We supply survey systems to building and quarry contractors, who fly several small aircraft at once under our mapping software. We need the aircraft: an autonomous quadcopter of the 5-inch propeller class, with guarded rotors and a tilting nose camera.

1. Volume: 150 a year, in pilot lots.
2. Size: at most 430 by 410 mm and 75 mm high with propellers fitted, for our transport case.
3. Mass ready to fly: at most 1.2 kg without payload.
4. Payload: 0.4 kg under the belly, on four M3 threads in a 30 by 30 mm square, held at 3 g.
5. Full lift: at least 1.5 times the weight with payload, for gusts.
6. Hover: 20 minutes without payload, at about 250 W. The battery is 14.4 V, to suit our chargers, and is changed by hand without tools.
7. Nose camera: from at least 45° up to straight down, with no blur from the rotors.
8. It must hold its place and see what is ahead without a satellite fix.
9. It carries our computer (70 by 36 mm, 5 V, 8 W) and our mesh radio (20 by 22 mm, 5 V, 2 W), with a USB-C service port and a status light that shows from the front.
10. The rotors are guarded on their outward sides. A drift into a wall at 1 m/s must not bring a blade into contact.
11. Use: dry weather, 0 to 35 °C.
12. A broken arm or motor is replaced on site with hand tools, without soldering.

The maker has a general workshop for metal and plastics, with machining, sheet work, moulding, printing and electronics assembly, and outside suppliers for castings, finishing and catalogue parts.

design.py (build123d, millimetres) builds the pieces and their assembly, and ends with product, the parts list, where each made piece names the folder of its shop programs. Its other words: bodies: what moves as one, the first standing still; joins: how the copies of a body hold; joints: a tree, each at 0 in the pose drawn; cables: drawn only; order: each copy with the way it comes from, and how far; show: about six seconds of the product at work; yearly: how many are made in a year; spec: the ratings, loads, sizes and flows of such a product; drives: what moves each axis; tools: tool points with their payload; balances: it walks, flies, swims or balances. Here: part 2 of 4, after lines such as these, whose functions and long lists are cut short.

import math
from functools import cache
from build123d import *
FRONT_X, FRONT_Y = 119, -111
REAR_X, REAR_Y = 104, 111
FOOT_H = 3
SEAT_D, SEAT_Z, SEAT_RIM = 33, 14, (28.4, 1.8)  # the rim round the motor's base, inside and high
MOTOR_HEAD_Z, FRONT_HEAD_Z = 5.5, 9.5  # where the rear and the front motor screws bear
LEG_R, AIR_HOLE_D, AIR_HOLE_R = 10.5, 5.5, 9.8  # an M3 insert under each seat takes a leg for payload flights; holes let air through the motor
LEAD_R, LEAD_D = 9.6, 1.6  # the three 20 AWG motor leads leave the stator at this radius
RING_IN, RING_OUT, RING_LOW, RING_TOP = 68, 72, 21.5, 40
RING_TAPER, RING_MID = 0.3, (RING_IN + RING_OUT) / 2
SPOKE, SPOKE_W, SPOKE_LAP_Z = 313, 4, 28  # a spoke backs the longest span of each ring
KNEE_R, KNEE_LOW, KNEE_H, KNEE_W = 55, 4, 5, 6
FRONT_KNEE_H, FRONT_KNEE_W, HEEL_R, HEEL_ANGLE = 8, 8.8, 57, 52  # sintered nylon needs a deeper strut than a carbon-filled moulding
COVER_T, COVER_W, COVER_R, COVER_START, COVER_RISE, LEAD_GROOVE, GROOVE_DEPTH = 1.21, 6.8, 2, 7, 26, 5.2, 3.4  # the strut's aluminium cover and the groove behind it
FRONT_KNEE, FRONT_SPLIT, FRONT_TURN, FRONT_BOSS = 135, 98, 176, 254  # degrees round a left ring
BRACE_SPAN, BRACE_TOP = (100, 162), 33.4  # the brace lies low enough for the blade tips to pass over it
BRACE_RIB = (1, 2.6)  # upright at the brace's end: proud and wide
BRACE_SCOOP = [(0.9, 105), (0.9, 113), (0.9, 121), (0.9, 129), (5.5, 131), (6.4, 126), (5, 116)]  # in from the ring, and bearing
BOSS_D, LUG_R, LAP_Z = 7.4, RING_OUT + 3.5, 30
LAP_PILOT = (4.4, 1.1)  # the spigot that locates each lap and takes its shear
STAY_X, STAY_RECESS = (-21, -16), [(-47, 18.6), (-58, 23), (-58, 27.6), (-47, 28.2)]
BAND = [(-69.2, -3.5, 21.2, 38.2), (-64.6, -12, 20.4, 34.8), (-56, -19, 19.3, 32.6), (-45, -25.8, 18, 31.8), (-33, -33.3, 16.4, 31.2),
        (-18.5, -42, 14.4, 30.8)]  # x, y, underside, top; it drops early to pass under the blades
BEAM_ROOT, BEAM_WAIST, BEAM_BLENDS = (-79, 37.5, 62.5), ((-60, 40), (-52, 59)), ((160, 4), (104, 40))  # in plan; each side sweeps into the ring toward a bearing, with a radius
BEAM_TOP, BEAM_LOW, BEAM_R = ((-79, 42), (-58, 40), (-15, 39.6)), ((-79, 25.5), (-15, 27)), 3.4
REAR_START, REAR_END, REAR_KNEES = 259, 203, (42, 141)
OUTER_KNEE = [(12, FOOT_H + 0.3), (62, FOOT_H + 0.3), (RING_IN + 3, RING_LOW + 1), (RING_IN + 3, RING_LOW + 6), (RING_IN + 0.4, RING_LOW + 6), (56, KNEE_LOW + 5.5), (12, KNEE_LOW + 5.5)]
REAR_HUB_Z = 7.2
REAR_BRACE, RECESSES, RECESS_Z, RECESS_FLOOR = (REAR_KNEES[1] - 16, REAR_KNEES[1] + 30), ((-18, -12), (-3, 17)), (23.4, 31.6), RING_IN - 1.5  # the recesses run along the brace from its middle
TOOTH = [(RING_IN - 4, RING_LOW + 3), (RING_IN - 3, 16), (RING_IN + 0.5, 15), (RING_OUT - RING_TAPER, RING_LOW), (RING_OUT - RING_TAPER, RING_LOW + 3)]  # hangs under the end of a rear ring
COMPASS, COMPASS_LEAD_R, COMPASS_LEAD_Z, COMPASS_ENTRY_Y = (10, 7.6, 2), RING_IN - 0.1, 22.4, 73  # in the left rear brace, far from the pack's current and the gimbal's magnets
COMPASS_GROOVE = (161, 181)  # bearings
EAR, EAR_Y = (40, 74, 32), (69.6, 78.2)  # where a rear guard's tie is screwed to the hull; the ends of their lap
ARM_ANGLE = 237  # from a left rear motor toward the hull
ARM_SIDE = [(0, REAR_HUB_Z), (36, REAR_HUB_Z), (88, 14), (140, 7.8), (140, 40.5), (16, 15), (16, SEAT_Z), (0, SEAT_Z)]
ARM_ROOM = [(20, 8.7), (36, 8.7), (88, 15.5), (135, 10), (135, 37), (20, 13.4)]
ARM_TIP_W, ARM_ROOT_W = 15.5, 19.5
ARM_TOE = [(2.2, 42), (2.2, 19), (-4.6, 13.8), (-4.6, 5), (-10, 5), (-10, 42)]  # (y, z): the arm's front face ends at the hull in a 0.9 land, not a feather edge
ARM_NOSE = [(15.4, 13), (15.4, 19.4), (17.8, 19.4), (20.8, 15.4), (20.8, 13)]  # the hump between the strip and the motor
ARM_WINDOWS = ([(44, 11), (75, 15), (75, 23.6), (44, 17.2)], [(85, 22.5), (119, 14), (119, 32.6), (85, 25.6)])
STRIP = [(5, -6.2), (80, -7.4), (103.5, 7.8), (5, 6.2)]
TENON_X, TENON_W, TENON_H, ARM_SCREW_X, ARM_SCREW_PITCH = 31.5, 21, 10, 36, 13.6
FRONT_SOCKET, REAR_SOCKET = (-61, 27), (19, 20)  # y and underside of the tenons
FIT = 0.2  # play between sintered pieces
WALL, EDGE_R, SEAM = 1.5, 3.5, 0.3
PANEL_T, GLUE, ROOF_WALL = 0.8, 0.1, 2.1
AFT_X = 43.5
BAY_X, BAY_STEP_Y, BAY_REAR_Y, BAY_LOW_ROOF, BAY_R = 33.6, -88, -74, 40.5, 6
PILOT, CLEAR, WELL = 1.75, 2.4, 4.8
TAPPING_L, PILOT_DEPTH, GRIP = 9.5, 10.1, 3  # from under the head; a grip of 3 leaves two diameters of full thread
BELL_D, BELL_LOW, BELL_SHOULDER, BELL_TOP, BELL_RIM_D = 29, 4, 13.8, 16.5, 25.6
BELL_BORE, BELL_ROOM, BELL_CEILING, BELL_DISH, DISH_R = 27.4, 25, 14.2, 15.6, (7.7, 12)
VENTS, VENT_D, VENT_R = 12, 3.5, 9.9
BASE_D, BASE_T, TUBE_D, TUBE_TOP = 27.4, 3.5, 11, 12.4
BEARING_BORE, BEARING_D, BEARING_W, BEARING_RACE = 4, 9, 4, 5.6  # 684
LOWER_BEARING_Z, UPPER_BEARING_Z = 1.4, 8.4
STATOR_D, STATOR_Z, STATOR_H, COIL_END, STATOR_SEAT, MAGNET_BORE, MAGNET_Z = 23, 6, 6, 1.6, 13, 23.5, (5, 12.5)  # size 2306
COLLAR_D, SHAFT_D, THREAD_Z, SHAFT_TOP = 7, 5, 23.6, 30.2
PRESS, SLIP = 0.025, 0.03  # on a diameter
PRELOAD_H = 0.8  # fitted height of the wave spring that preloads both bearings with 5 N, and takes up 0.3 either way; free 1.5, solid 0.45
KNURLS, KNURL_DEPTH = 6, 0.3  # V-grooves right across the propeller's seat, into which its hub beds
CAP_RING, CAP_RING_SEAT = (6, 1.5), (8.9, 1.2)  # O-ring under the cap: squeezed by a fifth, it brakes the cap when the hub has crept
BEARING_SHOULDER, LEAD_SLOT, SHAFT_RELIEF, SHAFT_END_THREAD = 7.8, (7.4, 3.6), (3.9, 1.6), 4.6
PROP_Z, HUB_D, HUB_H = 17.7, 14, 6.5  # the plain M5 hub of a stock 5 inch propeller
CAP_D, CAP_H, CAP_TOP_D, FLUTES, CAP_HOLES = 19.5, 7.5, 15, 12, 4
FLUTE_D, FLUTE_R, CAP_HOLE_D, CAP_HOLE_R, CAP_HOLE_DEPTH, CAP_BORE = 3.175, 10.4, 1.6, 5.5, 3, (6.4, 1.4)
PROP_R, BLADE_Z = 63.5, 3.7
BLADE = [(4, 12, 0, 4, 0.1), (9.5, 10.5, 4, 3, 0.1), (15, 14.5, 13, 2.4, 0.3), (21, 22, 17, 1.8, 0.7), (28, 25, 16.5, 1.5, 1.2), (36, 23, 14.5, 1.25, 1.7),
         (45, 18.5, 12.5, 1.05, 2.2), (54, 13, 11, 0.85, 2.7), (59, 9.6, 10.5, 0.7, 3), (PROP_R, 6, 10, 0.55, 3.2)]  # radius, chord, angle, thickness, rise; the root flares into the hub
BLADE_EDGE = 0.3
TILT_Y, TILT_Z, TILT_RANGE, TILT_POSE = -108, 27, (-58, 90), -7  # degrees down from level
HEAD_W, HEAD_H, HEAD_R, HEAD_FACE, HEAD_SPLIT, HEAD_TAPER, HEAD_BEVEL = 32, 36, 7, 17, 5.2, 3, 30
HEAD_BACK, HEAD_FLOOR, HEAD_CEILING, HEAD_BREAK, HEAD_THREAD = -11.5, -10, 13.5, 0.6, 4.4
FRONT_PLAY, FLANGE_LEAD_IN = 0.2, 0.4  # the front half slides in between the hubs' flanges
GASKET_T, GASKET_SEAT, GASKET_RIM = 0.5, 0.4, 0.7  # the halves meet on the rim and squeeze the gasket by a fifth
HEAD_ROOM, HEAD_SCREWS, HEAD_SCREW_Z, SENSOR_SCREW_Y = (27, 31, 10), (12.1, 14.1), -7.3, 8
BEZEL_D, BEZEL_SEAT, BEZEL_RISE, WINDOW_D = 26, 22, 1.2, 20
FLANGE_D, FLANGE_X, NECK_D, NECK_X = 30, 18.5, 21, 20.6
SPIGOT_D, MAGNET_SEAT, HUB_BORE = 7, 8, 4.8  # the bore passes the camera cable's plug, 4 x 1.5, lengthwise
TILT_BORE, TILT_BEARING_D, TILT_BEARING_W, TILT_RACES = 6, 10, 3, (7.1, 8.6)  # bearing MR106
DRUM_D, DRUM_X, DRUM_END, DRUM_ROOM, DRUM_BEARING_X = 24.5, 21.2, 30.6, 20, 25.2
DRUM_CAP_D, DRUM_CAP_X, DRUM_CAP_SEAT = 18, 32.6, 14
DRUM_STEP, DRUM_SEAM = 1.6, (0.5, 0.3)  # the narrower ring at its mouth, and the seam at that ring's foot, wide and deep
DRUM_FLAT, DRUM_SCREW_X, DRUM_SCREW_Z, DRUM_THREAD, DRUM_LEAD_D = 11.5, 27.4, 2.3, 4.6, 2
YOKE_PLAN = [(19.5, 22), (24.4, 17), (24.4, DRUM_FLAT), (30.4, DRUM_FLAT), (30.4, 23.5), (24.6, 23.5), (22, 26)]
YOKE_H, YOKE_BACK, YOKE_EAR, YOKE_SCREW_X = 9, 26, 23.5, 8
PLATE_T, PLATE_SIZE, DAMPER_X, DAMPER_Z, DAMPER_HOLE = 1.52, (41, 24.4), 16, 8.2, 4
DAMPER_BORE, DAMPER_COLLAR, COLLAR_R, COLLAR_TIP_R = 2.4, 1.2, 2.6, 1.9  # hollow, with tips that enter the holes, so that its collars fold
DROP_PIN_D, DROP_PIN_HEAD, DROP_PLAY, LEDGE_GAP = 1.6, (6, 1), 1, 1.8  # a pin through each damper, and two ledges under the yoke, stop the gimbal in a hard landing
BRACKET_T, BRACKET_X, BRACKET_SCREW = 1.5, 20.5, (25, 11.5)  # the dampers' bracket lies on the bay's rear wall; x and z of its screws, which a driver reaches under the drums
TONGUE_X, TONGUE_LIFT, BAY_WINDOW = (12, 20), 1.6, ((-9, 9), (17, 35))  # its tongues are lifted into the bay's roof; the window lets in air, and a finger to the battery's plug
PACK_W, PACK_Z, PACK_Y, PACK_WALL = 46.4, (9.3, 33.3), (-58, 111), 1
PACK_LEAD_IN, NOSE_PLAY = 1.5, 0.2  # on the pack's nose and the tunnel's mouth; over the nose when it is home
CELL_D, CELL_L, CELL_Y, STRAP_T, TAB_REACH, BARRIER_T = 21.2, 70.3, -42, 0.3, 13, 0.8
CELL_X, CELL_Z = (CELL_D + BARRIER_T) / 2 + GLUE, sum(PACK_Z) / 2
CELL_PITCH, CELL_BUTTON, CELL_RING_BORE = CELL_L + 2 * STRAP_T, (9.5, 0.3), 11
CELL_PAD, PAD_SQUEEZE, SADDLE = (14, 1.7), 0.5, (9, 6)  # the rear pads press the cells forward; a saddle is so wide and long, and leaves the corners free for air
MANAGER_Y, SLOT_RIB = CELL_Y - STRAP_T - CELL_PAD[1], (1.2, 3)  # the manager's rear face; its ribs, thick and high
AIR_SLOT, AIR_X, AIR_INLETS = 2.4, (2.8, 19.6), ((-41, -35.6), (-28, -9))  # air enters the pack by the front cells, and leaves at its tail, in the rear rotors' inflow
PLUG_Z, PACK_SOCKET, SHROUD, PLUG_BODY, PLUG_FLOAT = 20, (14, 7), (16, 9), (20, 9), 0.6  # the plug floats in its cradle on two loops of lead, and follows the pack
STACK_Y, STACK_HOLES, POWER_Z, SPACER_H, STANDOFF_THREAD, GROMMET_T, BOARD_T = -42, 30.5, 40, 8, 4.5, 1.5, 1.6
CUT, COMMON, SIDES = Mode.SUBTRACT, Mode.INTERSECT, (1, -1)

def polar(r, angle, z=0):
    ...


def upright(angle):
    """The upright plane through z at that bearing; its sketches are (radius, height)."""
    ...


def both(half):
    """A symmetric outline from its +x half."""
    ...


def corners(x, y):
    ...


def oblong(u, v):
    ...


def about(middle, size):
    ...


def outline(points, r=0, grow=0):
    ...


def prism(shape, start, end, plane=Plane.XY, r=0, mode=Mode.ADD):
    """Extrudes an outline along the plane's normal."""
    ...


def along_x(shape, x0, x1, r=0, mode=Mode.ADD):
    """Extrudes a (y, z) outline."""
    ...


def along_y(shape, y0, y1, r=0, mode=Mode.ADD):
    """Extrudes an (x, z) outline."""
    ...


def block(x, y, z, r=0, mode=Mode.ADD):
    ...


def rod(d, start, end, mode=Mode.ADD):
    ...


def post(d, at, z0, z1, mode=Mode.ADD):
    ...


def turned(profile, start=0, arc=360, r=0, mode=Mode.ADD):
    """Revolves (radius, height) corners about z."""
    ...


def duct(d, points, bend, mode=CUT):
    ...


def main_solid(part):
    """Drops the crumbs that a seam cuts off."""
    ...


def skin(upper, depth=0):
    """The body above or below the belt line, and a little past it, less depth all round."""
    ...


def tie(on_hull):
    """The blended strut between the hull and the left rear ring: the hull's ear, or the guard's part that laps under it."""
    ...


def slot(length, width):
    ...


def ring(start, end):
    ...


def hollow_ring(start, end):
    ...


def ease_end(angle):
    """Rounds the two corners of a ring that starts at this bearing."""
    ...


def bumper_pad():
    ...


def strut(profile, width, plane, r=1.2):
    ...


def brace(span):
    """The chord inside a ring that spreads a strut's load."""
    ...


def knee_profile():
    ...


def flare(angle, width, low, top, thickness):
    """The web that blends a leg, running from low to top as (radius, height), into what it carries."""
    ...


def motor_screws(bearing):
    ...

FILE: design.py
def seat_holes(bearing, head_z=MOTOR_HEAD_Z):
    with BuildPart() as holes:
        for at in motor_screws(bearing):
            post(3.3, at, 0, SEAT_Z + 1)
            post(6.2, at, 0, head_z)
        post(8, (0, 0), FOOT_H + 1.6, SEAT_Z + 1)
        for side in SIDES:
            post(AIR_HOLE_D + 1, polar(LEG_R, bearing + side * 90), 0, SEAT_Z + 1)
        post(4, polar(LEG_R, bearing + 180), 0, SEAT_Z + 1)
    add(holes.part, mode=CUT)


def seat(low, top=SEAT_Z):
    r = SEAT_D / 2
    inside, rim = SEAT_RIM[0] / 2, top + SEAT_RIM[1]
    edge = [(r, rim - 0.5), (r - 0.5, rim), (inside + 0.4, rim), (inside, rim - 0.4), (inside, top)] if top == SEAT_Z else [(r, top - 0.8), (r - 0.8, top)]
    turned([(0, low), (r - 0.6, low), (r, low + 0.6), *edge, (0, top)])


def plug_into_hull(motor, socket):
    """Trims an arm's root clear of the hull, and adds the tenon that carries it, with two inserts."""
    y, low = socket[0] - motor[1], socket[1]
    with BuildPart() as hull:
        add(skin(False).translate((FIT - motor[0], -motor[1], 0)))
        block((-motor[0], 0), about(y, TENON_W), (low, low + TENON_H), mode=CUT)
    add(hull.part, mode=CUT)
    x = TENON_X - motor[0]
    block((x - 30, x + 1), about(y, TENON_W + 1), (low - 1, low + TENON_H + 1), mode=CUT)
    half = TENON_W / 2
    prism([(x, y - half + 0.8), (x + 0.8, y - half), (x + 12.6, y - half), (x + 12.6, y + half), (x + 0.8, y + half), (x, y + half - 0.8)], low, low + TENON_H)
    for dy in about(y, ARM_SCREW_PITCH):
        post(4, (ARM_SCREW_X - motor[0], dy), low, low + 5.5, CUT)


def lap_lug(low, top):
    """Half of the lap outside the ring, where the front guard meets the arm."""
    prism([tuple(polar(r, FRONT_SPLIT + a))[:2] for r, a in ((RING_OUT - 1.5, -8), (LUG_R + 3.5, -2), (LUG_R + 3.5, 2), (RING_OUT - 1.5, 8))], low, top, r=1)


def band_section(low, top):
    half = (RING_OUT - RING_IN - RING_TAPER) / 2
    return outline(oblong((-half, half), (low, top)), 1)


def slotted_band():
    rows = [(*tuple(polar(RING_MID - RING_TAPER / 3, FRONT_TURN))[:2], RING_LOW + 0.1, RING_TOP - 0.1), *BAND]
    with BuildPart() as part:
        sections = []
        for k, (x, y, low, top) in enumerate(rows):
            before, after = rows[max(k - 1, 0)], rows[min(k + 1, len(rows) - 1)]
            way = Vector(after[0] - before[0], after[1] - before[1]) if k else polar(1, FRONT_TURN + 90)
            across = Plane(origin=(x, y, 0), x_dir=Vector(0, 0, 1).cross(way), z_dir=way)
            sections.append(across * band_section(low, top))
        loft(sections)
        a, b = Vector(BAND[2][:2]), Vector(BAND[-1][:2])
        side = Plane(origin=a, x_dir=b - a, z_dir=(b - a).cross(Vector(0, 0, 1)))
        prism([(-1.5, 23.4), (39, 18.8), (39, 26), (-1.5, 29.4)], -6, 6, side, 2, CUT)
    return part.part


def front_beam():
    """From the hull to the ring, into which both its sides blend."""
    x, front, rear = BEAM_ROOT
    ends = [tuple(polar(RING_MID, bearing))[:2] for bearing, _ in BEAM_BLENDS]
    with BuildSketch() as plan:
        add(outline([(x, front), BEAM_WAIST[0], ends[0], (ends[1][0], ends[0][1]), ends[1], BEAM_WAIST[1], (x, rear)]))
        for corner, (_, r) in zip(BEAM_WAIST, BEAM_BLENDS):
            fillet(plan.vertices().sort_by_distance(corner)[0], r)
    with BuildSketch() as side:
        with BuildLine():
            ThreePointArc(*BEAM_TOP)
            Polyline(BEAM_TOP[0], *BEAM_LOW, BEAM_TOP[-1])
        make_face()
    with BuildPart() as part:
        prism(plan.sketch, 0, 50)
        along_y(side.sketch, 0, 80, mode=COMMON)
        lying = [edge for edge in part.edges() if abs(edge.tangent_at().Z) < 0.5]
        fillet([edge for edge in lying if edge.center().X > x + 1 and Vector(edge.center().X, edge.center().Y).length > RING_IN], BEAM_R)
        post(2 * RING_MID, (0, 0), 0, 50, CUT)
        plug_into_hull((FRONT_X, FRONT_Y), FRONT_SOCKET)
        main_solid(part)
    return part.part


def heel(depth, start, rise):
    """The line that keeps depth inside a front strut's underside, from radius start, round the heel and rise up the leg, as (radius, height)."""
    corner, leg = Vector(HEEL_R - depth * math.tan(math.radians(HEEL_ANGLE / 2)), KNEE_LOW + depth), polar(1, HEEL_ANGLE)
    end = Vector(HEEL_R, KNEE_LOW) + leg * rise + polar(depth, HEEL_ANGLE + 90)
    return [(start, corner.Y), (corner.X, corner.Y), (end.X, end.Y)]


def heel_strip(outer, inner, start, rise):
    """What lies between two depths along that line, bent about the centre of the cover's bend, and no tighter than the cover."""
    lines = heel(outer, start, rise), heel(inner, start, rise)
    with BuildSketch() as sketch:
        add(outline([*lines[0], *lines[1][::-1]]))
        for line, depth in zip(lines, (outer, inner)):
            fillet(sketch.vertices().sort_by_distance(line[1])[0], max(COVER_R + COVER_T - depth, COVER_R))
    return sketch.sketch


FRONT_LEAD_Z, FRONT_LEAD_Y, LEAD_DEPTH = 31, FRONT_SOCKET[0] - FRONT_Y, (COVER_T + GROOVE_DEPTH) / 2
FRONT_DUCT = [*(polar(r, FRONT_KNEE, z) for r, z in (heel(LEAD_DEPTH, 0, rise)[2] for rise in (22, 32.5))), Vector(-68, FRONT_LEAD_Y, FRONT_LEAD_Z), Vector(-92, FRONT_LEAD_Y, FRONT_LEAD_Z)]


FRONT_LAPS = [polar(RING_MID, FRONT_BOSS, LAP_Z), polar(LUG_R, FRONT_SPLIT, LAP_Z), polar(RING_IN - FIT - BOSS_D / 2, SPOKE, SPOKE_LAP_Z)]  # where a front guard is screwed down


def spoke(end, top):
    """The straight spoke from the motor's seat out to this radius and height."""
    return strut([(13, FOOT_H + 0.3), (27, FOOT_H + 0.3), (end, top - 7.6), (end, top), (end - 3, top), (30, 12), (13, 8.4)], SPOKE_W, upright(SPOKE), 1)

@cache
def make_left_front_arm():
    (boss, lug, tip), chord = FRONT_LAPS, upright(sum(BRACE_SPAN) / 2 - 90)
    with BuildPart() as lap:
        lap_lug(RING_LOW + 0.5, LAP_Z)
        turned(oblong((60, RING_OUT + FIT), (0, 50)), FRONT_SPLIT - 20, 20 + SEAM, mode=CUT)
    with BuildPart() as part:
        ring(FRONT_SPLIT + SEAM / 2, FRONT_TURN + 0.2)
        add(front_beam())
        add(lap.part)
        add(brace(BRACE_SPAN))
        for u in ((8, 22), (-20, -8)):
            prism(oblong(u, (25, 31)), 5.5 - RING_IN, -50, chord, 1.2, CUT)
        prism([tuple(polar(RING_IN - inward, a))[:2] for inward, a in BRACE_SCOOP], RING_LOW + 2, 45, r=0.5, mode=CUT)
        add(strut(oblong((RING_IN - BRACE_RIB[0], RING_MID), (RING_LOW - 0.4, RING_TOP - 1.5)), BRACE_RIB[1], upright(BRACE_SPAN[0]), 1))
        add(slotted_band())
        hollow_ring(BRACE_SPAN[0] + 3, FRONT_KNEE - 6)
        hollow_ring(FRONT_KNEE + 7, FRONT_TURN - 1)
        seat(FOOT_H)
        top = KNEE_LOW + FRONT_KNEE_H  # the leg thins a little upward into the beam
        add(strut([*heel(0, 12, 30), (RING_IN - 3.5, RING_LOW + 6), (HEEL_R - 6, top), (12, top)], FRONT_KNEE_W, upright(FRONT_KNEE), COVER_R + COVER_T))
        flare(FRONT_KNEE, FRONT_KNEE_W, (57, 11), (62.4, RING_LOW - 0.8), 3)
        # the stay from the seat to the boss
        stay = [(boss.Y, RING_LOW + 2.4), (boss.Y, LAP_Z - 0.4), (-45, LAP_Z + 1), (-38, LAP_Z + 1), (-16, SEAT_Z - 0.5), (0, SEAT_Z - 0.5), (0, KNEE_LOW), (-24, KNEE_LOW), (-44, 14)]
        add(strut(stay, STAY_X[1] - STAY_X[0], Plane.YZ.offset(sum(STAY_X) / 2)))
        prism([(-18, -23), (-5, -14), (-10, 3), (-18, -1.5)], KNEE_LOW + 0.5, SEAT_Z - 1)
        along_x(STAY_RECESS, STAY_X[0] - 1, STAY_X[0] + 1.4, 2, CUT)
        add(spoke(RING_IN - BOSS_D / 2, tip.Z - FIT))
        for at in (boss, tip):
            post(BOSS_D, at, at.Z - 8, at.Z)
        for at in (boss, lug, tip):
            add(Pos(at) * Solid.make_cone(LAP_PILOT[0] / 2, LAP_PILOT[0] / 2 - 0.3, LAP_PILOT[1]))
            post(PILOT, at, at.Z + GRIP - PILOT_DEPTH, at.Z + 2, CUT)
        seat_holes(FRONT_KNEE, FRONT_HEAD_Z)
        # the motor leads' groove with the cover's rebate, and their duct through the beam
        with BuildPart(mode=CUT):
            prism(heel_strip(-2, GROOVE_DEPTH, 8, COVER_RISE - 2), *about(0, LEAD_GROOVE), upright(FRONT_KNEE))
            prism([(8, SEAT_Z + 1), (11.6, SEAT_Z + 1), (12, 9.6), (15, KNEE_LOW + GROOVE_DEPTH - 0.2), (8, KNEE_LOW + 2)], *about(0, LEAD_GROOVE), upright(FRONT_KNEE))
            prism(heel_strip(-2, COVER_T + GLUE, COVER_START - FIT, COVER_RISE + FIT), *about(0, COVER_W + 2 * GLUE), upright(FRONT_KNEE))
        duct(5.8, FRONT_DUCT, 5.4)
    return part.part


def make_wire_cover():
    # bonded in once the leads are laid, it closes the groove and is the front strut's tension flange
    with BuildPart() as part:
        prism(heel_strip(0, COVER_T, COVER_START, COVER_RISE), *about(0, COVER_W), Plane.XZ)
    return part.part


@cache
def make_left_front_guard():
    (boss, lug, tip), start = FRONT_LAPS, FRONT_BOSS + 2.6
    with BuildPart() as lap:
        lap_lug(LAP_Z, LAP_Z + 5)
        turned(oblong((60, RING_OUT + FIT), (0, 50)), FRONT_SPLIT - SEAM, 20, mode=CUT)
    with BuildPart() as part:
        ring(start, FRONT_SPLIT - SEAM / 2)
        ease_end(start)
        add(bumper_pad())
        add(lap.part)
        turned(oblong((RING_IN + 0.2, RING_OUT - 0.4), (LAP_Z, RING_TOP - 3)), FRONT_BOSS, 6)
        prism([tuple(polar(r, SPOKE + a))[:2] for r, a in ((RING_MID, -7), (RING_MID, 7), (RING_IN - BOSS_D - FIT, 2.6), (RING_IN - BOSS_D - FIT, -2.6))], tip.Z, tip.Z + GRIP, r=0.8)  # lug on the spoke
        hollow_ring(FRONT_BOSS + 9, SPOKE - 3)
        hollow_ring(SPOKE + 3, FRONT_SPLIT - 7)
        post(BOSS_D + 2 * FIT, boss, 0, LAP_Z, CUT)
        block((STAY_X[0] - FIT, STAY_X[1] + FIT), (boss.Y, -50), (0, LAP_Z), mode=CUT)
        add(Pos(boss.X, boss.Y) * revolve(Plane.XZ * outline([(0, LAP_Z), (BOSS_D / 2, LAP_Z), (BOSS_D / 2, RING_TOP - 3), (BOSS_D / 2 - 0.8, RING_TOP - 2.2), (0, RING_TOP - 2.2)]), Axis.Z, mode=Mode.PRIVATE))
        for at in (boss, lug, tip):
            post(CLEAR, at, at.Z - 1, RING_TOP, CUT)
            post(LAP_PILOT[0] + FIT, at, at.Z - 1, at.Z + LAP_PILOT[1] + GLUE, CUT)
            post(WELL - 0.2, at, at.Z + GRIP, RING_TOP, CUT)
    return part.part


ARM_PLAN = Plane.XY.rotated((0, 0, ARM_ANGLE))
ARM_TOP = Plane(origin=polar(ARM_SIDE[5][0], ARM_ANGLE, ARM_SIDE[5][1]), x_dir=polar(ARM_SIDE[4][0] - ARM_SIDE[5][0], ARM_ANGLE, ARM_SIDE[4][1] - ARM_SIDE[5][1]),
                z_dir=polar(ARM_SIDE[5][1] - ARM_SIDE[4][1], ARM_ANGLE, ARM_SIDE[4][0] - ARM_SIDE[5][0]))


def arm_plan(grow=0):
    return outline([(5, -ARM_TIP_W / 2), (145, -ARM_ROOT_W / 2), (145, ARM_ROOT_W / 2), (5, ARM_TIP_W / 2)], grow=grow)


@cache
def make_left_rear_arm():
    with BuildPart() as room:
        prism(ARM_ROOM, -15, 15, upright(ARM_ANGLE))
        prism(arm_plan(-WALL), 0, 50, ARM_PLAN, mode=COMMON)
        split(bisect_by=Plane.YZ.offset(AFT_X + 3.2 - REAR_X), keep=Keep.TOP)
    with BuildPart() as part:
        prism(ARM_SIDE, -15, 15, upright(ARM_ANGLE))
        prism(arm_plan(), 0, 50, ARM_PLAN, mode=COMMON)
        fillet([edge for edge in part.edges() if edge.length > 25 and abs(edge.tangent_at().Z) < 0.5], 0.9)
        split(bisect_by=Plane.YZ.offset(ARM_SCREW_X + 3.4 - REAR_X), keep=Keep.TOP)
        plug_into_hull((REAR_X, REAR_Y), REAR_SOCKET)
        along_x([(y - REAR_Y, z) for y, z in ARM_TOE], -REAR_X, 0, mode=CUT)
        main_solid(part)
        seat(REAR_HUB_Z)
        add(strut(ARM_NOSE, ARM_TIP_W - 3, upright(ARM_ANGLE)))
        add(room.part, mode=CUT)
        prism(ARM_WINDOWS[0], -15, 15, upright(ARM_ANGLE), 1.5, CUT)
        prism(ARM_WINDOWS[1], -15, -6, upright(ARM_ANGLE), 1.3, CUT)
        prism(outline(STRIP, 1.2, FIT), -PANEL_T - GLUE, 2, ARM_TOP, mode=CUT)
        seat_holes(ARM_ANGLE)
        # the motor leads' way
        prism([(8, SEAT_Z + 1), (11.6, SEAT_Z + 1), (12.6, 12.6), (22, 12.6), (22, 8.8), (8, 8.8)], -LEAD_GROOVE / 2, LEAD_GROOVE / 2, upright(ARM_ANGLE), mode=CUT)
        y, z = REAR_SOCKET[0] - REAR_Y, REAR_SOCKET[1] + TENON_H / 2
        rod(6.4, (TENON_X - REAR_X - 1, y, z), (AFT_X + 5 - REAR_X, y, z), CUT)
    return part.part


def make_arm_strip():
    with BuildPart() as part:
        prism(STRIP, -PANEL_T / 2, PANEL_T / 2, r=1)
    return part.part


REAR_CHORD = Plane(origin=(0, 0, 0), x_dir=polar(1, sum(REAR_BRACE) / 2 + 90), z_dir=polar(1, sum(REAR_BRACE) / 2))


@cache
def make_left_rear_guard():
    ear = (EAR[0] - REAR_X, EAR[1] - REAR_Y)
    with BuildPart() as spokes:
        for angle, profile in zip(REAR_KNEES, (OUTER_KNEE, knee_profile())):
            add(strut(profile, KNEE_W, upright(angle), 1))
        flare(REAR_KNEES[0], KNEE_W, (63.4, 12), (RING_IN + 0.9, RING_LOW + 0.4), 2)
        flare(REAR_KNEES[1], KNEE_W, (58.4, 10), (RING_IN - 3.2, RING_LOW - 0.8), 2)
        inner = [(12, KNEE_LOW), (20, KNEE_LOW), (23, 13), (RING_IN - 4.5, 25.5), (RING_IN - 2.5, RING_LOW), (RING_OUT - RING_TAPER + 0.1, RING_LOW - 0.1), (RING_OUT + 0.1, RING_TOP + 0.1), (RING_IN - 0.2, RING_TOP + 0.1), (RING_IN - 0.7, BRACE_TOP + 0.4), (12, SEAT_Z + 3.5)]
        add(strut(inner, 4, upright(REAR_END), 1))
        add(strut(TOOTH, 3.6, upright(REAR_END)))
        add(strut([(12, FOOT_H + 0.3), (26, FOOT_H + 0.3), (RING_IN + 1.5, RING_LOW + 0.3), (RING_IN + 1.5, RING_LOW + 8), (20, 8.5), (12, 8.5)], KNEE_W + 1, upright(REAR_START + 4)))
        add(spoke(RING_MID, RING_LOW + 8))
        post(SEAT_D + 2 * FIT, (0, 0), REAR_HUB_Z, 50, CUT)
        prism(arm_plan(FIT), REAR_HUB_Z - FIT, 50, ARM_PLAN, mode=CUT)
    with BuildPart() as part:
        ring(REAR_START, REAR_END)
        ease_end(REAR_START)
        add(bumper_pad())
        add(brace(REAR_BRACE))
        turned(oblong((RING_IN - 2, RING_IN + 1), (RING_LOW, RING_LOW + 3.5)), REAR_BRACE[1] - 6, REAR_END - REAR_BRACE[1] + 6)  # ledge from the brace to the ring's end
        seat(FOOT_H, REAR_HUB_Z)
        add(spokes.part)
        add(tie(False).translate((-REAR_X, -REAR_Y, 0)))
        for start, end in ((REAR_START + 8, SPOKE - 3), (SPOKE + 3, REAR_KNEES[0] - 7), (REAR_KNEES[0] + 7, REAR_KNEES[1] - 9), (REAR_KNEES[1] + 6, COMPASS_GROOVE[0] - 1), (COMPASS_GROOVE[1] + 6, REAR_END - 3)):
            hollow_ring(start, end)
        post(CLEAR, ear, 0, EAR[2], CUT)
        post(WELL - 0.2, ear, 0, EAR[2] - GRIP, CUT)
        seat_holes(ARM_ANGLE)
        for span in RECESSES:
            prism(oblong(span, RECESS_Z), 55, RECESS_FLOOR, REAR_CHORD, 1.2, CUT)
        # the compass's lead is bonded in a groove under the ledge, and leaves it toward the hull
        groove = (RING_LOW - 2, COMPASS_LEAD_Z + 0.8)
        prism(oblong((RECESSES[1][1] - 6, RECESSES[1][1] + 2), (groove[0], RECESS_Z[0] + 2)), 55, RECESS_FLOOR, REAR_CHORD, mode=CUT)
        for section in (oblong(about(COMPASS_LEAD_R, 1.4), groove), oblong((COMPASS_LEAD_R, RING_IN + 1.5), (groove[0], RING_LOW))):  # open outward below the ring
            turned(section, COMPASS_GROOVE[0], COMPASS_GROOVE[1] - COMPASS_GROOVE[0], mode=CUT)
        block(about(-COMPASS_LEAD_R, 1.4), (-30, 0), groove, mode=CUT)
        main_solid(part)
    return part.part


# ================================================================ Rotor drive, from the seat's face up; the leads leave toward +x
# Turned outlines are (radius, height) corners: the outside upward, the inside downward
TUBE_R, LIP_R = (TUBE_D - 0.04) / 2, BEARING_SHOULDER / 2
RACE_R, JOURNAL_R = (BEARING_D - 0.01) / 2, (BEARING_BORE - 0.01) / 2  # bearing 684: N7 in the base, and a g6 slip fit on the shaft, which goes in by hand
BASE_OUTSIDE = [(BASE_D / 2 - 0.3, 0), (BASE_D / 2, 0.3), (BASE_D / 2, BASE_T - 0.8), (BASE_D / 2 - 0.8, BASE_T), (STATOR_SEAT / 2, BASE_T), (STATOR_SEAT / 2, STATOR_Z),
                (TUBE_R, STATOR_Z), (TUBE_R, TUBE_TOP - 0.3), (TUBE_R - 0.3, TUBE_TOP)]
BASE_INSIDE = [(RACE_R + 0.3, TUBE_TOP), (RACE_R, TUBE_TOP - 0.3), (RACE_R, UPPER_BEARING_Z), (LIP_R, UPPER_BEARING_Z),
               (LIP_R, LOWER_BEARING_Z + BEARING_W), (RACE_R, LOWER_BEARING_Z + BEARING_W), (RACE_R, 0.3), (RACE_R + 0.3, 0)]
BELL_OUTSIDE = [(BELL_D / 2 - 0.2, BELL_LOW), (BELL_D / 2, BELL_LOW + 0.2), (BELL_D / 2, BELL_SHOULDER), (BELL_RIM_D / 2, BELL_TOP),
                (HUB_D / 2, BELL_TOP), (HUB_D / 2, PROP_Z - 0.3), (HUB_D / 2 - 0.3, PROP_Z)]
BELL_INSIDE = [(SHAFT_D / 2, PROP_Z), (SHAFT_D / 2, BELL_CEILING + 0.3), (SHAFT_D / 2 + 0.3, BELL_CEILING), (BELL_ROOM / 2, BELL_CEILING), (BELL_ROOM / 2, MAGNET_Z[1]),
               (BELL_BORE / 2, MAGNET_Z[1]), (BELL_BORE / 2, BELL_LOW + 0.2), (BELL_BORE / 2 + 0.2, BELL_LOW)]
SEAT_R, SHOULDER_Z, SHAFT_END = (SHAFT_D + PRESS) / 2, UPPER_BEARING_Z + BEARING_W + PRELOAD_H, LOWER_BEARING_Z
SHAFT_JOURNAL = [(JOURNAL_R - 0.3, SHAFT_END), (JOURNAL_R, SHAFT_END + 0.3), (JOURNAL_R, SHOULDER_Z), (COLLAR_D / 2, SHOULDER_Z)]
AIR_HOLES = [tuple(polar(AIR_HOLE_R, 90 * k))[:2] for k in (1, 2, 3)]
SHAFT_NOSE = [(SEAT_R, BELL_CEILING), (SEAT_R, PROP_Z - 0.5), ((SHAFT_D - SLIP) / 2, PROP_Z - 0.2), ((SHAFT_D - SLIP) / 2, THREAD_Z - SHAFT_RELIEF[1]),
              (SHAFT_RELIEF[0] / 2, THREAD_Z - SHAFT_RELIEF[1]), (SHAFT_RELIEF[0] / 2, THREAD_Z), (SHAFT_D / 2, THREAD_Z), (SHAFT_D / 2, SHAFT_TOP - 0.5), (SHAFT_D / 2 - 0.5, SHAFT_TOP)]
CAP_OUTSIDE = [(CAP_D / 2 - 0.6, 0), (CAP_D / 2, 0.6), (CAP_D / 2, CAP_H - 2.8), (CAP_TOP_D / 2, CAP_H - 0.4), (4.3, CAP_H - 0.4), (3.9, CAP_H)]


def make_motor_base():
    with BuildPart() as part:
        turned(BASE_OUTSIDE + BASE_INSIDE)
        for at in motor_screws(0):
            post(3, at, 0, BASE_T, CUT)
        for at in AIR_HOLES:
            post(AIR_HOLE_D, at, 0, BASE_T, CUT)
        prism(Pos(LEAD_R, 0) * Rot(0, 0, 90) * slot(*LEAD_SLOT), 0, BASE_T, mode=CUT)
    return part.part


def make_motor_bell():
    """With its magnets and shaft in, it is balanced to 0.1 g mm by a dab of balancing compound under the crown."""
    with BuildPart() as part:
        turned(BELL_OUTSIDE + BELL_INSIDE)
        turned(oblong(DISH_R, (BELL_DISH, BELL_TOP + 1)), mode=CUT)
        for k in range(VENTS):
            post(VENT_D, polar(VENT_R, 360 * k / VENTS), BELL_CEILING, BELL_TOP, CUT)
        for k in range(KNURLS):
            prism([(0, PROP_Z - KNURL_DEPTH), (1, PROP_Z - KNURL_DEPTH + 1), (-1, PROP_Z - KNURL_DEPTH + 1)], -HUB_D, HUB_D, upright(180 * k / KNURLS), mode=CUT)
    return part.part


def make_motor_shaft():
    with BuildPart() as part:
        turned([(0, SHAFT_END), *SHAFT_JOURNAL, (COLLAR_D / 2, BELL_CEILING), *SHAFT_NOSE, (0, SHAFT_TOP)])
        post(2, (0, 0), SHAFT_END, SHAFT_END + SHAFT_END_THREAD, CUT)  # M2 for the end screw
        post(1.6, (0, 0), SHAFT_END, SHAFT_END + SHAFT_END_THREAD + 1, CUT)
    return part.part


def make_left_hand_motor_shaft():
    return make_motor_shaft()  # M5 left-hand, for the clockwise rotors


def make_lead_grommet():
    with BuildPart() as part:
        prism(Pos(LEAD_R, 0) * Rot(0, 0, 90) * slot(LEAD_SLOT[0] + 0.1, LEAD_SLOT[1] + 0.1), 0, BASE_T)
        prism(Pos(LEAD_R, 0) * Rot(0, 0, 90) * slot(LEAD_SLOT[0] - 1.4, LEAD_SLOT[1] - 1.4), 0, BASE_T, mode=CUT)
    return part.part


def make_motor_stator():
    with BuildPart() as tooth:
        block((6, 11), (-0.8, 0.8), (STATOR_Z, STATOR_Z + STATOR_H))
        turned(oblong((10.8, STATOR_D / 2), (STATOR_Z, STATOR_Z + STATOR_H)), -11.5, 23)
        along_x(oblong((-1.75, 1.75), (STATOR_Z - COIL_END, STATOR_Z + STATOR_H + COIL_END)), 7.2, 10.5, 1.5)  # coil
    with BuildPart() as part:
        turned([(TUBE_D / 2 + 0.3, STATOR_Z), (7, STATOR_Z), (7, STATOR_Z + STATOR_H), (TUBE_D / 2, STATOR_Z + STATOR_H), (TUBE_D / 2, STATOR_Z + 0.3)])
        with PolarLocations(0, 12):
            add(tooth.part)
    return part.part


def make_magnet_ring():
    with BuildPart() as part:
        turned(oblong((13, BELL_BORE / 2 - 0.02), MAGNET_Z), r=0.25)
        for k in range(14):
            turned(oblong((MAGNET_BORE / 2, 13.1), (MAGNET_Z[0] + 0.4, MAGNET_Z[1] - 0.4)), 360 * k / 14, 21)
    return part.part


def blade_edges(row):
    """Trailing and leading edge of a blade section, as (y, z)."""
    radius, chord, angle, thickness, rise = row
    ahead = 0.5 if radius < 12 else 0.4
    return [(s * chord * math.cos(math.radians(angle)), BLADE_Z + rise + s * chord * math.sin(math.radians(angle))) for s in (ahead - 1, ahead)]


@cache
def blade():
    sections = []
    for row in BLADE:
        tail, nose = (Vector(row[0], y, z) for y, z in blade_edges(row))
        land, belly = Vector(0, 0, BLADE_EDGE / 2), Vector(0, 0, row[3] - BLADE_EDGE)
        above = 0.5 if row[0] < 12 else 0.85
        back, face = ([tail + (nose - tail) * s + (land + belly * share * full) * way for s, full in ((0, 0), (0.25, 0.7), (0.6, 1), (0.87, 0.7), (1, 0))] for way, share in ((1, above), (-1, 1 - above)))
        sections.append(Wire([Edge.make_spline(back), Edge.make_line(back[-1], face[-1]), Edge.make_spline(face[::-1]), Edge.make_line(face[0], back[0])]))
    return Solid.make_loft(sections)


@cache
def propeller(blades):
    """A stock 5 x 2.5 inch propeller, anticlockwise seen from above: any with a 5 mm bore and a hub 6 to 7.5 high fits."""
    r = HUB_D / 2
    with BuildPart() as part:
        turned([(0, 0), (r - 0.3, 0), (r, 0.3), (r, HUB_H - 0.4), (r - 0.4, HUB_H), (0, HUB_H)])
        with PolarLocations(0, blades):
            add(blade())
        post(SHAFT_D, (0, 0), 0, HUB_H, CUT)
    return part.part


def make_right_front_propeller():
    return propeller(2)


def make_left_rear_propeller():
    return propeller(3)


def make_propeller_cap():
    with BuildPart() as part:
        turned([(0, 0), *CAP_OUTSIDE, (0, CAP_H)])
        post(SHAFT_D, (0, 0), 0, CAP_H, CUT)
        post(CAP_BORE[0], (0, 0), CAP_H - CAP_BORE[1], CAP_H, CUT)
        post(CAP_RING_SEAT[0], (0, 0), 0, CAP_RING_SEAT[1], CUT)
        for k in range(FLUTES):
            post(FLUTE_D, polar(FLUTE_R, 360 * k / FLUTES), 0, CAP_H, CUT)
        for k in range(CAP_HOLES):
            post(CAP_HOLE_D, polar(CAP_HOLE_R, 360 * k / CAP_HOLES), CAP_H - CAP_HOLE_DEPTH, CAP_H, CUT)
    return part.part


def make_left_hand_propeller_cap():
    return make_propeller_cap()  # M5 left-hand, for the clockwise rotors


# ================================================================ Camera head: z along the lens, y up, origin on the tilt axis
def rounded(w, h, r):
    return outline(corners(w / 2, h / 2), r)


def head_outline(inset=0):
    return rounded(HEAD_W - 2 * inset, HEAD_H - 2 * inset, HEAD_R - inset)


def front_outline():
    return rounded(HEAD_W - 2 * FRONT_PLAY, HEAD_H, HEAD_R)


def make_camera_body():
    with BuildPart() as part:
        prism(head_outline(), HEAD_BACK, HEAD_SPLIT)
        chamfer(part.faces().sort_by(Axis.Z)[0].edges(), HEAD_BREAK)
        prism(rounded(*HEAD_ROOM), HEAD_FLOOR, HEAD_SPLIT, mode=CUT)
        prism(head_outline(GASKET_RIM), HEAD_SPLIT - GASKET_SEAT, HEAD_SPLIT, mode=CUT)
        rod(SPIGOT_D, (-HEAD_W, 0, 0), (HEAD_W, 0, 0), CUT)
        for at in corners(*HEAD_SCREWS):
            post(1.8, at, HEAD_BACK, HEAD_SPLIT, CUT)
            post(3.2, at, HEAD_BACK, HEAD_SCREW_Z, CUT)
        for side in SIDES:
            post(1.8, (0, side * SENSOR_SCREW_Y), HEAD_BACK, HEAD_FLOOR, CUT)
    return part.part


def make_camera_gasket():
    with BuildPart() as part:
        prism(head_outline(GASKET_RIM + 0.15), 0, GASKET_T)
        prism(rounded(*HEAD_ROOM), 0, GASKET_T, mode=CUT)
        for at in corners(*HEAD_SCREWS):
            post(1.8, at, 0, GASKET_T, CUT)
    return part.part


def make_camera_front():
    with BuildPart() as part:
        prism(front_outline(), HEAD_SPLIT, HEAD_FACE - HEAD_TAPER)
        extrude(part.faces().sort_by(Axis.Z)[-1], amount=HEAD_TAPER, taper=HEAD_BEVEL)
        prism(rounded(*HEAD_ROOM), HEAD_SPLIT, HEAD_CEILING, mode=CUT)
        post(BEZEL_SEAT, (0, 0), HEAD_SPLIT, HEAD_FACE, CUT)
        for at in corners(*HEAD_SCREWS):
            post(1.6, at, HEAD_SPLIT, HEAD_SPLIT + HEAD_THREAD, CUT)
            post(1.25, at, HEAD_SPLIT, HEAD_SPLIT + HEAD_THREAD + 1, CUT)
    return part.part


WINDOW_Z, WINDOW_T = HEAD_FACE - 1, 0.8
BEZEL_R, BEZEL_TOP = BEZEL_SEAT / 2 - 0.03, HEAD_FACE + BEZEL_RISE
BEZEL_OUTSIDE = [(BEZEL_R - 0.3, HEAD_CEILING), (BEZEL_R, HEAD_CEILING + 0.3), (BEZEL_R, HEAD_FACE), (BEZEL_D / 2, HEAD_FACE), (BEZEL_D / 2, BEZEL_TOP - 0.4), (BEZEL_D / 2 - 0.4, BEZEL_TOP)]
BEZEL_INSIDE = [(11.6, BEZEL_TOP), (WINDOW_D / 2 + 0.1, WINDOW_Z + WINDOW_T), (WINDOW_D / 2 + 0.1, WINDOW_Z), (9, WINDOW_Z), (9, WINDOW_Z - 0.7),
                (8.1, WINDOW_Z - 0.7), (8.1, WINDOW_Z - 1.4), (7.2, WINDOW_Z - 1.4), (7.2, HEAD_CEILING)]


def make_lens_bezel():
    with BuildPart() as part:
        turned(BEZEL_OUTSIDE + BEZEL_INSIDE)
    return part.part


def make_lens_window():
    with BuildPart() as part:
        post(WINDOW_D, (0, 0), 0, WINDOW_T)
    return part.part


def make_camera_sensor():
    # sensor board with its inertial sensor and M12 x 0.5 lens holder
    with BuildPart() as part:
        block((-10, 10), (-10.5, 10.5), (HEAD_FLOOR, HEAD_FLOOR + 4), 2)
        post(14, (0, 0), HEAD_FLOOR + 4, 3)
        post(12, (0, 0), -3, 3, CUT)
        block((-10, -7.5), (-4, 4), (HEAD_FLOOR + 4, HEAD_FLOOR + 5))
        for side in SIDES:
            post(1.6, (0, side * SENSOR_SCREW_Y), HEAD_FLOOR, HEAD_FLOOR + 3.4, CUT)
    return part.part


def make_camera_lens():
    with BuildPart() as part:
        turned([(0, -2), (6, -2), (6, 7), (7, 7), (7, 14.4), (6.2, 14.4), (5.8, 13.6), (5, 13.6), (5, 12.6), (0, 12.6)])
    return part.part


def make_lens_element():
    with BuildPart() as part:
        with BuildSketch(Plane.XZ):
            with BuildLine():
                Polyline((0, 14.8), (0, 12.6), (4.95, 12.6), (4.95, 13.5))
                TangentArc((0, 14.8), (4.95, 13.5), tangent=(1, 0))
            make_face()
        revolve(axis=Axis.Z)
    return part.part


# ================================================================ Tilt joint: z along the axis, outward; the yoke lies toward +x
SPIGOT_R, MAGNET_R, HUB_BACK, HUB_END = (SPIGOT_D - SLIP) / 2, MAGNET_SEAT / 2 - 0.02, HEAD_ROOM[0] / 2, DRUM_BEARING_X + TILT_BEARING_W
TILT_SEAT_R, TILT_JOURNAL_R, TILT_LAND, TILT_LIP = (TILT_BEARING_D - 0.01) / 2, (TILT_BORE + 0.004) / 2, TILT_RACES[0] / 2 - 0.1, TILT_RACES[1] / 2 + 0.1
HUB_OUTSIDE = [(SPIGOT_R - 0.3, HUB_BACK), (SPIGOT_R, HUB_BACK + 0.3), (SPIGOT_R, HEAD_W / 2), (FLANGE_D / 2 - FLANGE_LEAD_IN, HEAD_W / 2), (FLANGE_D / 2, HEAD_W / 2 + FLANGE_LEAD_IN),
               (FLANGE_D / 2, HEAD_W / 2 + 1.2), (FLANGE_D / 2 - 1.6, FLANGE_X), (NECK_D / 2, FLANGE_X), (NECK_D / 2, NECK_X - 0.3), (NECK_D / 2 - 0.3, NECK_X), (MAGNET_R, NECK_X), (MAGNET_R, DRUM_BEARING_X - 0.6), (TILT_LAND, DRUM_BEARING_X - 0.3),
               (TILT_LAND, DRUM_BEARING_X), (TILT_JOURNAL_R, DRUM_BEARING_X), (TILT_JOURNAL_R, HUB_END - 0.3), (TILT_JOURNAL_R - 0.3, HUB_END)]
DRUM_FLOOR, DRUM_LIP, DRUM_LEAD_X = DRUM_BEARING_X - 0.2, DRUM_END - 0.7, DRUM_X + 2
DRUM_OUTSIDE = [(DRUM_FLAT - 0.1, DRUM_X), (DRUM_FLAT - 0.1, DRUM_X + DRUM_STEP), (DRUM_D / 2 - 0.4, DRUM_X + DRUM_STEP), (DRUM_D / 2, DRUM_X + DRUM_STEP + 0.4), (DRUM_D / 2, DRUM_END - 1.6), (DRUM_D / 2 - 1.6, DRUM_END)]
DRUM_INSIDE = [(DRUM_CAP_SEAT / 2, DRUM_END), (DRUM_CAP_SEAT / 2, DRUM_LIP), (TILT_LIP, DRUM_LIP), (TILT_LIP, HUB_END), (TILT_SEAT_R, HUB_END), (TILT_SEAT_R, DRUM_FLOOR + 0.3), (TILT_SEAT_R + 0.3, DRUM_FLOOR),
               (DRUM_ROOM / 2, DRUM_FLOOR), (DRUM_ROOM / 2, DRUM_X + 0.3), (DRUM_ROOM / 2 + 0.3, DRUM_X)]


def make_camera_hub():
    with BuildPart() as part:
        turned([(0, HUB_BACK), *HUB_OUTSIDE, (0, HUB_END)])
        post(HUB_BORE, (0, 0), HUB_BACK, HUB_END, CUT)
    return part.part

def make_hub_plug():
    # shuts the bore of the motor's hub
    r = HUB_BORE / 2 + 0.3
    with BuildPart() as part:
        turned([(0, HUB_BACK - 0.6), (r + 0.7, HUB_BACK - 0.6), (r + 0.7, HUB_BACK), (r, HUB_BACK), (r, HUB_BACK + 3), (r - 0.5, HUB_BACK + 4), (0, HUB_BACK + 4)])
    return part.part


def make_hub_sleeve():
    # slit, so that it goes round the camera's cable once that is threaded; it grips and seals the cable, which twists in the rest of the bore
    with BuildPart() as part:
        add(make_hub_plug())
        post(1, (0, 0), HUB_BACK - 1, HUB_END, CUT)
        block((0, HUB_BORE), about(0, 0.1), (HUB_BACK - 1, HUB_END), mode=CUT)
    return part.part


def make_tilt_drum():
    with BuildPart() as part:
        turned(DRUM_OUTSIDE + DRUM_INSIDE)
        turned(oblong((DRUM_OUTSIDE[1][0] - DRUM_SEAM[1], DRUM_D), (DRUM_X + DRUM_STEP - DRUM_SEAM[0], DRUM_X + DRUM_STEP)), mode=CUT)
        block((DRUM_FLAT, 20), (-10, 10), (DRUM_X, DRUM_END), mode=CUT)
        for y in about(0, 2 * DRUM_SCREW_Z):
            rod(2, (DRUM_FLAT, y, DRUM_SCREW_X), (DRUM_FLAT - DRUM_THREAD, y, DRUM_SCREW_X), CUT)
            rod(1.6, (DRUM_FLAT, y, DRUM_SCREW_X), (DRUM_FLAT - DRUM_THREAD - 1, y, DRUM_SCREW_X), CUT)
        # the leads' slot is open at the mouth: they slide in with the stator or encoder, plugs and all
        along_x(Pos(0, DRUM_LEAD_X + DRUM_LEAD_D / 2 - 3) * Rot(0, 0, 90) * slot(6, DRUM_LEAD_D), DRUM_ROOM / 2 - 1, DRUM_FLAT, mode=CUT)
    return part.part


def make_drum_cap():
    r, seat_r = DRUM_CAP_D / 2, DRUM_CAP_SEAT / 2 - GLUE
    with BuildPart() as part:
        turned([(seat_r - 1, DRUM_LIP + GLUE), (seat_r, DRUM_LIP + GLUE), (seat_r, DRUM_END), (r, DRUM_END), (r, DRUM_CAP_X - 0.6), (r - 0.6, DRUM_CAP_X), (0, DRUM_CAP_X), (0, DRUM_CAP_X - 0.8), (seat_r - 1, DRUM_CAP_X - 0.8)])
        block((0, 10), (-1.2, 1.2), (DRUM_LIP, DRUM_CAP_X - 0.8), mode=CUT)  # way out for the camera's cable
    return part.part


def make_tilt_stator():
    with BuildPart() as part:
        turned(oblong((9.1, DRUM_ROOM / 2 - 0.02), (DRUM_X + 0.4, DRUM_FLOOR)), r=0.25)
        for k in range(9):
            turned(oblong((6.8, 9.2), (DRUM_X + 0.2, DRUM_FLOOR - 0.2)), 40 * k + 4, 32)
        rod(1.2, (8.6, 0, DRUM_LEAD_X), (DRUM_FLAT, 0, DRUM_LEAD_X), CUT)  # the leads come out through the rim
    return part.part


def make_tilt_magnet():
    with BuildPart() as part:
        turned(oblong((MAGNET_SEAT / 2, 6.6), (NECK_X, DRUM_FLOOR - 0.6)), r=0.25)
    return part.part


def make_tilt_encoder():
    with BuildPart() as part:
        turned(oblong((5, DRUM_ROOM / 2 - 0.1), (DRUM_FLOOR - 0.8, DRUM_FLOOR)))
        block((-8.5, -5.5), (-1.5, 1.5), (DRUM_FLOOR - 1.6, DRUM_FLOOR - 0.8))
        block((7, 9.5), (-1.5, 1.5), (DRUM_LEAD_X - 0.6, DRUM_FLOOR - 0.8))
    return part.part


def make_encoder_magnet():
    with BuildPart() as part:
        turned(oblong((MAGNET_SEAT / 2, 6.4), (NECK_X, NECK_X + 2)), r=0.25)
    return part.part


def yoke_outline():
    with BuildSketch() as sketch:
        add(outline(both(YOKE_PLAN)))
        fillet([v for v in sketch.vertices() if v.Y > DRUM_FLAT + 1 and abs(v.X) < 30], 2.5)
    return sketch.sketch


def make_gimbal_yoke():
    with BuildPart() as part:
        prism(yoke_outline(), -YOKE_H / 2, YOKE_H / 2)
        for x, z in corners(DRUM_SCREW_X, DRUM_SCREW_Z):
            rod(2.2, (x, DRUM_FLAT, z), (x, YOKE_BACK, z), CUT)
        for side in SIDES:
            rod(2, (side * YOKE_SCREW_X, 20, 0), (side * YOKE_SCREW_X, YOKE_BACK, 0), CUT)
    return part.part


def make_gimbal_plate():
    with BuildPart() as part:
        prism(rounded(*PLATE_SIZE, 4), 0, PLATE_T)
        for at in corners(DAMPER_X, DAMPER_Z):
            post(DAMPER_HOLE, at, 0, PLATE_T, CUT)
        for side in SIDES:
            post(2.4, (side * YOKE_SCREW_X, 0), 0, PLATE_T, CUT)
            prism(Pos(0, side * 7) * slot(20, 5), 0, PLATE_T, mode=CUT)
    return part.part


DAMPER_SPAN = BAY_REAR_Y - BRACKET_T - TILT_Y - YOKE_BACK
DROP_CAP_Z = DAMPER_SPAN + BRACKET_T + DAMPER_COLLAR + DROP_PLAY


def make_gimbal_bracket():
    # it takes its dampers, pins and caps on the bench, and comes off with the gimbal
    (x, z), face, top = BRACKET_SCREW, BAY_REAR_Y - BRACKET_T, BAY_LOW_ROOF - FIT
    with BuildPart() as part:
        along_y(both([(x + 3.2, z - 3), (x + 3.2, z + 2.5), (BRACKET_X, z + 5), (BRACKET_X, top)]), face, BAY_REAR_Y, 0.4)
        along_y(oblong(about(0, 2 * YOKE_SCREW_X + 6), BAY_WINDOW[1]), face, BAY_REAR_Y, 3, CUT)  # the yoke's screws go in through it
        tip = top + TONGUE_LIFT
        for side in SIDES:
            along_x([(face, top - 1), (face, tip - 0.3), (face + 0.3, tip), (BAY_REAR_Y - 0.3, tip), (BAY_REAR_Y, tip - 0.3), (BAY_REAR_Y, top - 1)], *(side * u for u in TONGUE_X))
            rod(CLEAR, (side * x, face, z), (side * x, BAY_REAR_Y, z), CUT)
        for u, v in corners(DAMPER_X, DAMPER_Z):
            rod(DAMPER_HOLE, (u, face, TILT_Z + v), (u, BAY_REAR_Y, TILT_Z + v), CUT)
        chamfer(part.edges().filter_by(GeomType.CIRCLE).filter_by(lambda edge: abs(edge.radius - DAMPER_HOLE / 2) < 0.01).group_by(Axis.Y)[0], 0.4)
    return part.part


def make_gimbal_damper():
    # pull-through silicone ball, from the gimbal plate's front face back; only its front collar grips the drop pin
    end, neck, bore, grip, lip = DAMPER_SPAN, DAMPER_HOLE / 2, DAMPER_BORE / 2, DROP_PIN_D / 2, DAMPER_COLLAR
    back = end + BRACKET_T
    with BuildPart() as part:
        turned([(grip, -lip), (COLLAR_TIP_R, -lip), (COLLAR_R, 0), (neck, 0), (neck, PLATE_T), (2.8, PLATE_T), (3.7, PLATE_T + 1.6), (3.7, end - 1.6), (2.8, end), (neck, end),
                (neck, back), (COLLAR_R, back), (COLLAR_TIP_R, back + lip), (bore, back + lip), (bore, 0), (grip, 0)])
    return part.part


def make_drop_pin():
    # its head and cap are wider than the dampers' holes
    r, end = DROP_PIN_D / 2, DROP_CAP_Z + 2 * DROP_PIN_HEAD[1]
    with BuildPart() as part:
        turned([(0, -DAMPER_COLLAR), (r, -DAMPER_COLLAR), (r, end - 0.3), (r - 0.3, end), (0, end)])
        post(DROP_PIN_HEAD[0], (0, 0), -DAMPER_COLLAR - DROP_PIN_HEAD[1], -DAMPER_COLLAR)
    return part.part


def make_drop_pin_cap():
    return sleeve(DROP_PIN_D, DROP_PIN_HEAD[0], DROP_CAP_Z, DROP_CAP_Z + 1.5 * DROP_PIN_HEAD[1])


# ================================================================ Battery
@cache
def pack_shell():
    """Case and lid as one, with the lead-in round the nose, the window for the plug's shroud and the air slots."""
    with BuildPart() as room:
        block(about(0, PACK_W - 2 * PACK_WALL), (PACK_Y[0] + PACK_WALL, PACK_Y[1] - PACK_WALL), (PACK_Z[0] + PACK_WALL, PACK_Z[1] - PACK_WALL))
        chamfer(room.faces().sort_by(Axis.Y)[0].edges(), PACK_WALL)
    with BuildPart() as part:
        block(about(0, PACK_W), PACK_Y, PACK_Z)
        chamfer(part.faces().sort_by(Axis.Y)[0].edges(), PACK_LEAD_IN)
        fillet(part.faces().sort_by(Axis.Y)[-1].edges().filter_by(Axis.Z), PACK_WALL)
        add(room.part, mode=CUT)
        along_y(oblong(about(0, PACK_WINDOW[0]), about(PLUG_Z, PACK_WINDOW[1])), PACK_Y[0] - 1, PACK_Y[0] + 2, mode=CUT)
        for side in SIDES:  # air slots along the corners between the cells; they also let the gas of a failing cell out
            for x in AIR_X:
                for y in (*AIR_INLETS, (CELL_STOP_Y + 2, PACK_Y[1] - 2)):
                    block(about(side * x, AIR_SLOT), y, (PACK_Z[0] - 1, PACK_Z[1] + 1), 1, CUT)
            for x in (CELL_X - 3.6, CELL_X + 3.6, AIR_X[1] - 0.8):
                along_y(oblong(about(side * x, AIR_SLOT), about(CELL_Z, 16)), PACK_Y[1] - 2, PACK_Y[1] + 1, 1, CUT)
    return part.part


def lid_room(play=0):
    """The part of the shell that is the lid, with its tongue over the window."""
    with BuildPart() as part:
        block(about(0, PACK_W + 2), (PACK_Y[0] + 3 - play, PACK_Y[1] + 1), (PACK_Z[1] - PACK_WALL, PACK_Z[1] + 1))
        block(about(0, PACK_WINDOW[0] - 2 * GLUE + 2 * play), (PACK_Y[0] - 1, PACK_Y[0] + 4), (PLUG_Z, PACK_Z[1] + 1))
    return part.part


def cell_saddles(wall, way):
    """Saddles of the cans' own radius near both ends of each cell: on the floor (way 1), where the cans lie on them, with its side walls, or on the lid (way -1)."""
    (wide, long), r, inside = SADDLE, CELL_D / 2 + GLUE, PACK_W / 2 - PACK_WALL
    with BuildSketch() as sketch:
        add(outline(oblong(about(CELL_X, wide), (wall - way * 0.5, wall + way * 3))))
        if way > 0:
            add(outline(oblong((0, inside + 0.5), (CELL_Z - wide / 2, CELL_Z + 2))))
        with Locations((CELL_X, CELL_Z + GLUE * (way > 0))):
            Circle(r, mode=CUT)
        add(outline(oblong(about(CELL_X, 2 * r), (CELL_Z + GLUE, CELL_Z + 3))), mode=CUT)
        mirror(about=Plane.YZ)
    for k in (0, 1):
        for y in about(CELL_Y + k * CELL_PITCH + CELL_L / 2, CELL_L - 20):
            along_y(sketch.sketch, *about(y, long))


def manager_slot(wall, way, front, rear):
    """Ribs before and behind the manager's edge, across these spans of x; the rear ones are also the cells' front stop, and a gusset backs the front ones."""
    (thick, high), ahead, behind = SLOT_RIB, MANAGER_Y - BOARD_T - GLUE, MANAGER_Y + GLUE
    foot, crest, lead_in = wall - way * 0.5, wall + way * high, wall + way * (high - 0.4)
    for side in SIDES:
        along_x([(ahead - thick, foot), (ahead, foot), (ahead, lead_in), (ahead - 0.4, crest), (ahead - thick, crest)], *(side * x for x in front))
        along_x([(behind, foot), (CELL_Y - GLUE, foot), (CELL_Y - GLUE, lead_in), (CELL_Y - GLUE - 0.4, crest), (behind + 0.4, crest), (behind, lead_in)], *(side * x for x in rear))
        along_x([(ahead - 7, foot), (ahead - 0.5, foot), (ahead - 0.5, crest), (ahead - thick, crest)], *about(side * CELL_X, thick))


PACK_WINDOW = [size + 2 * PLUG_FLOAT + FIT for size in SHROUD]
CELL_END = CELL_Y + CELL_PITCH + CELL_L
CELL_STOP_Y = CELL_END + STRAP_T + CELL_PAD[1] - PAD_SQUEEZE
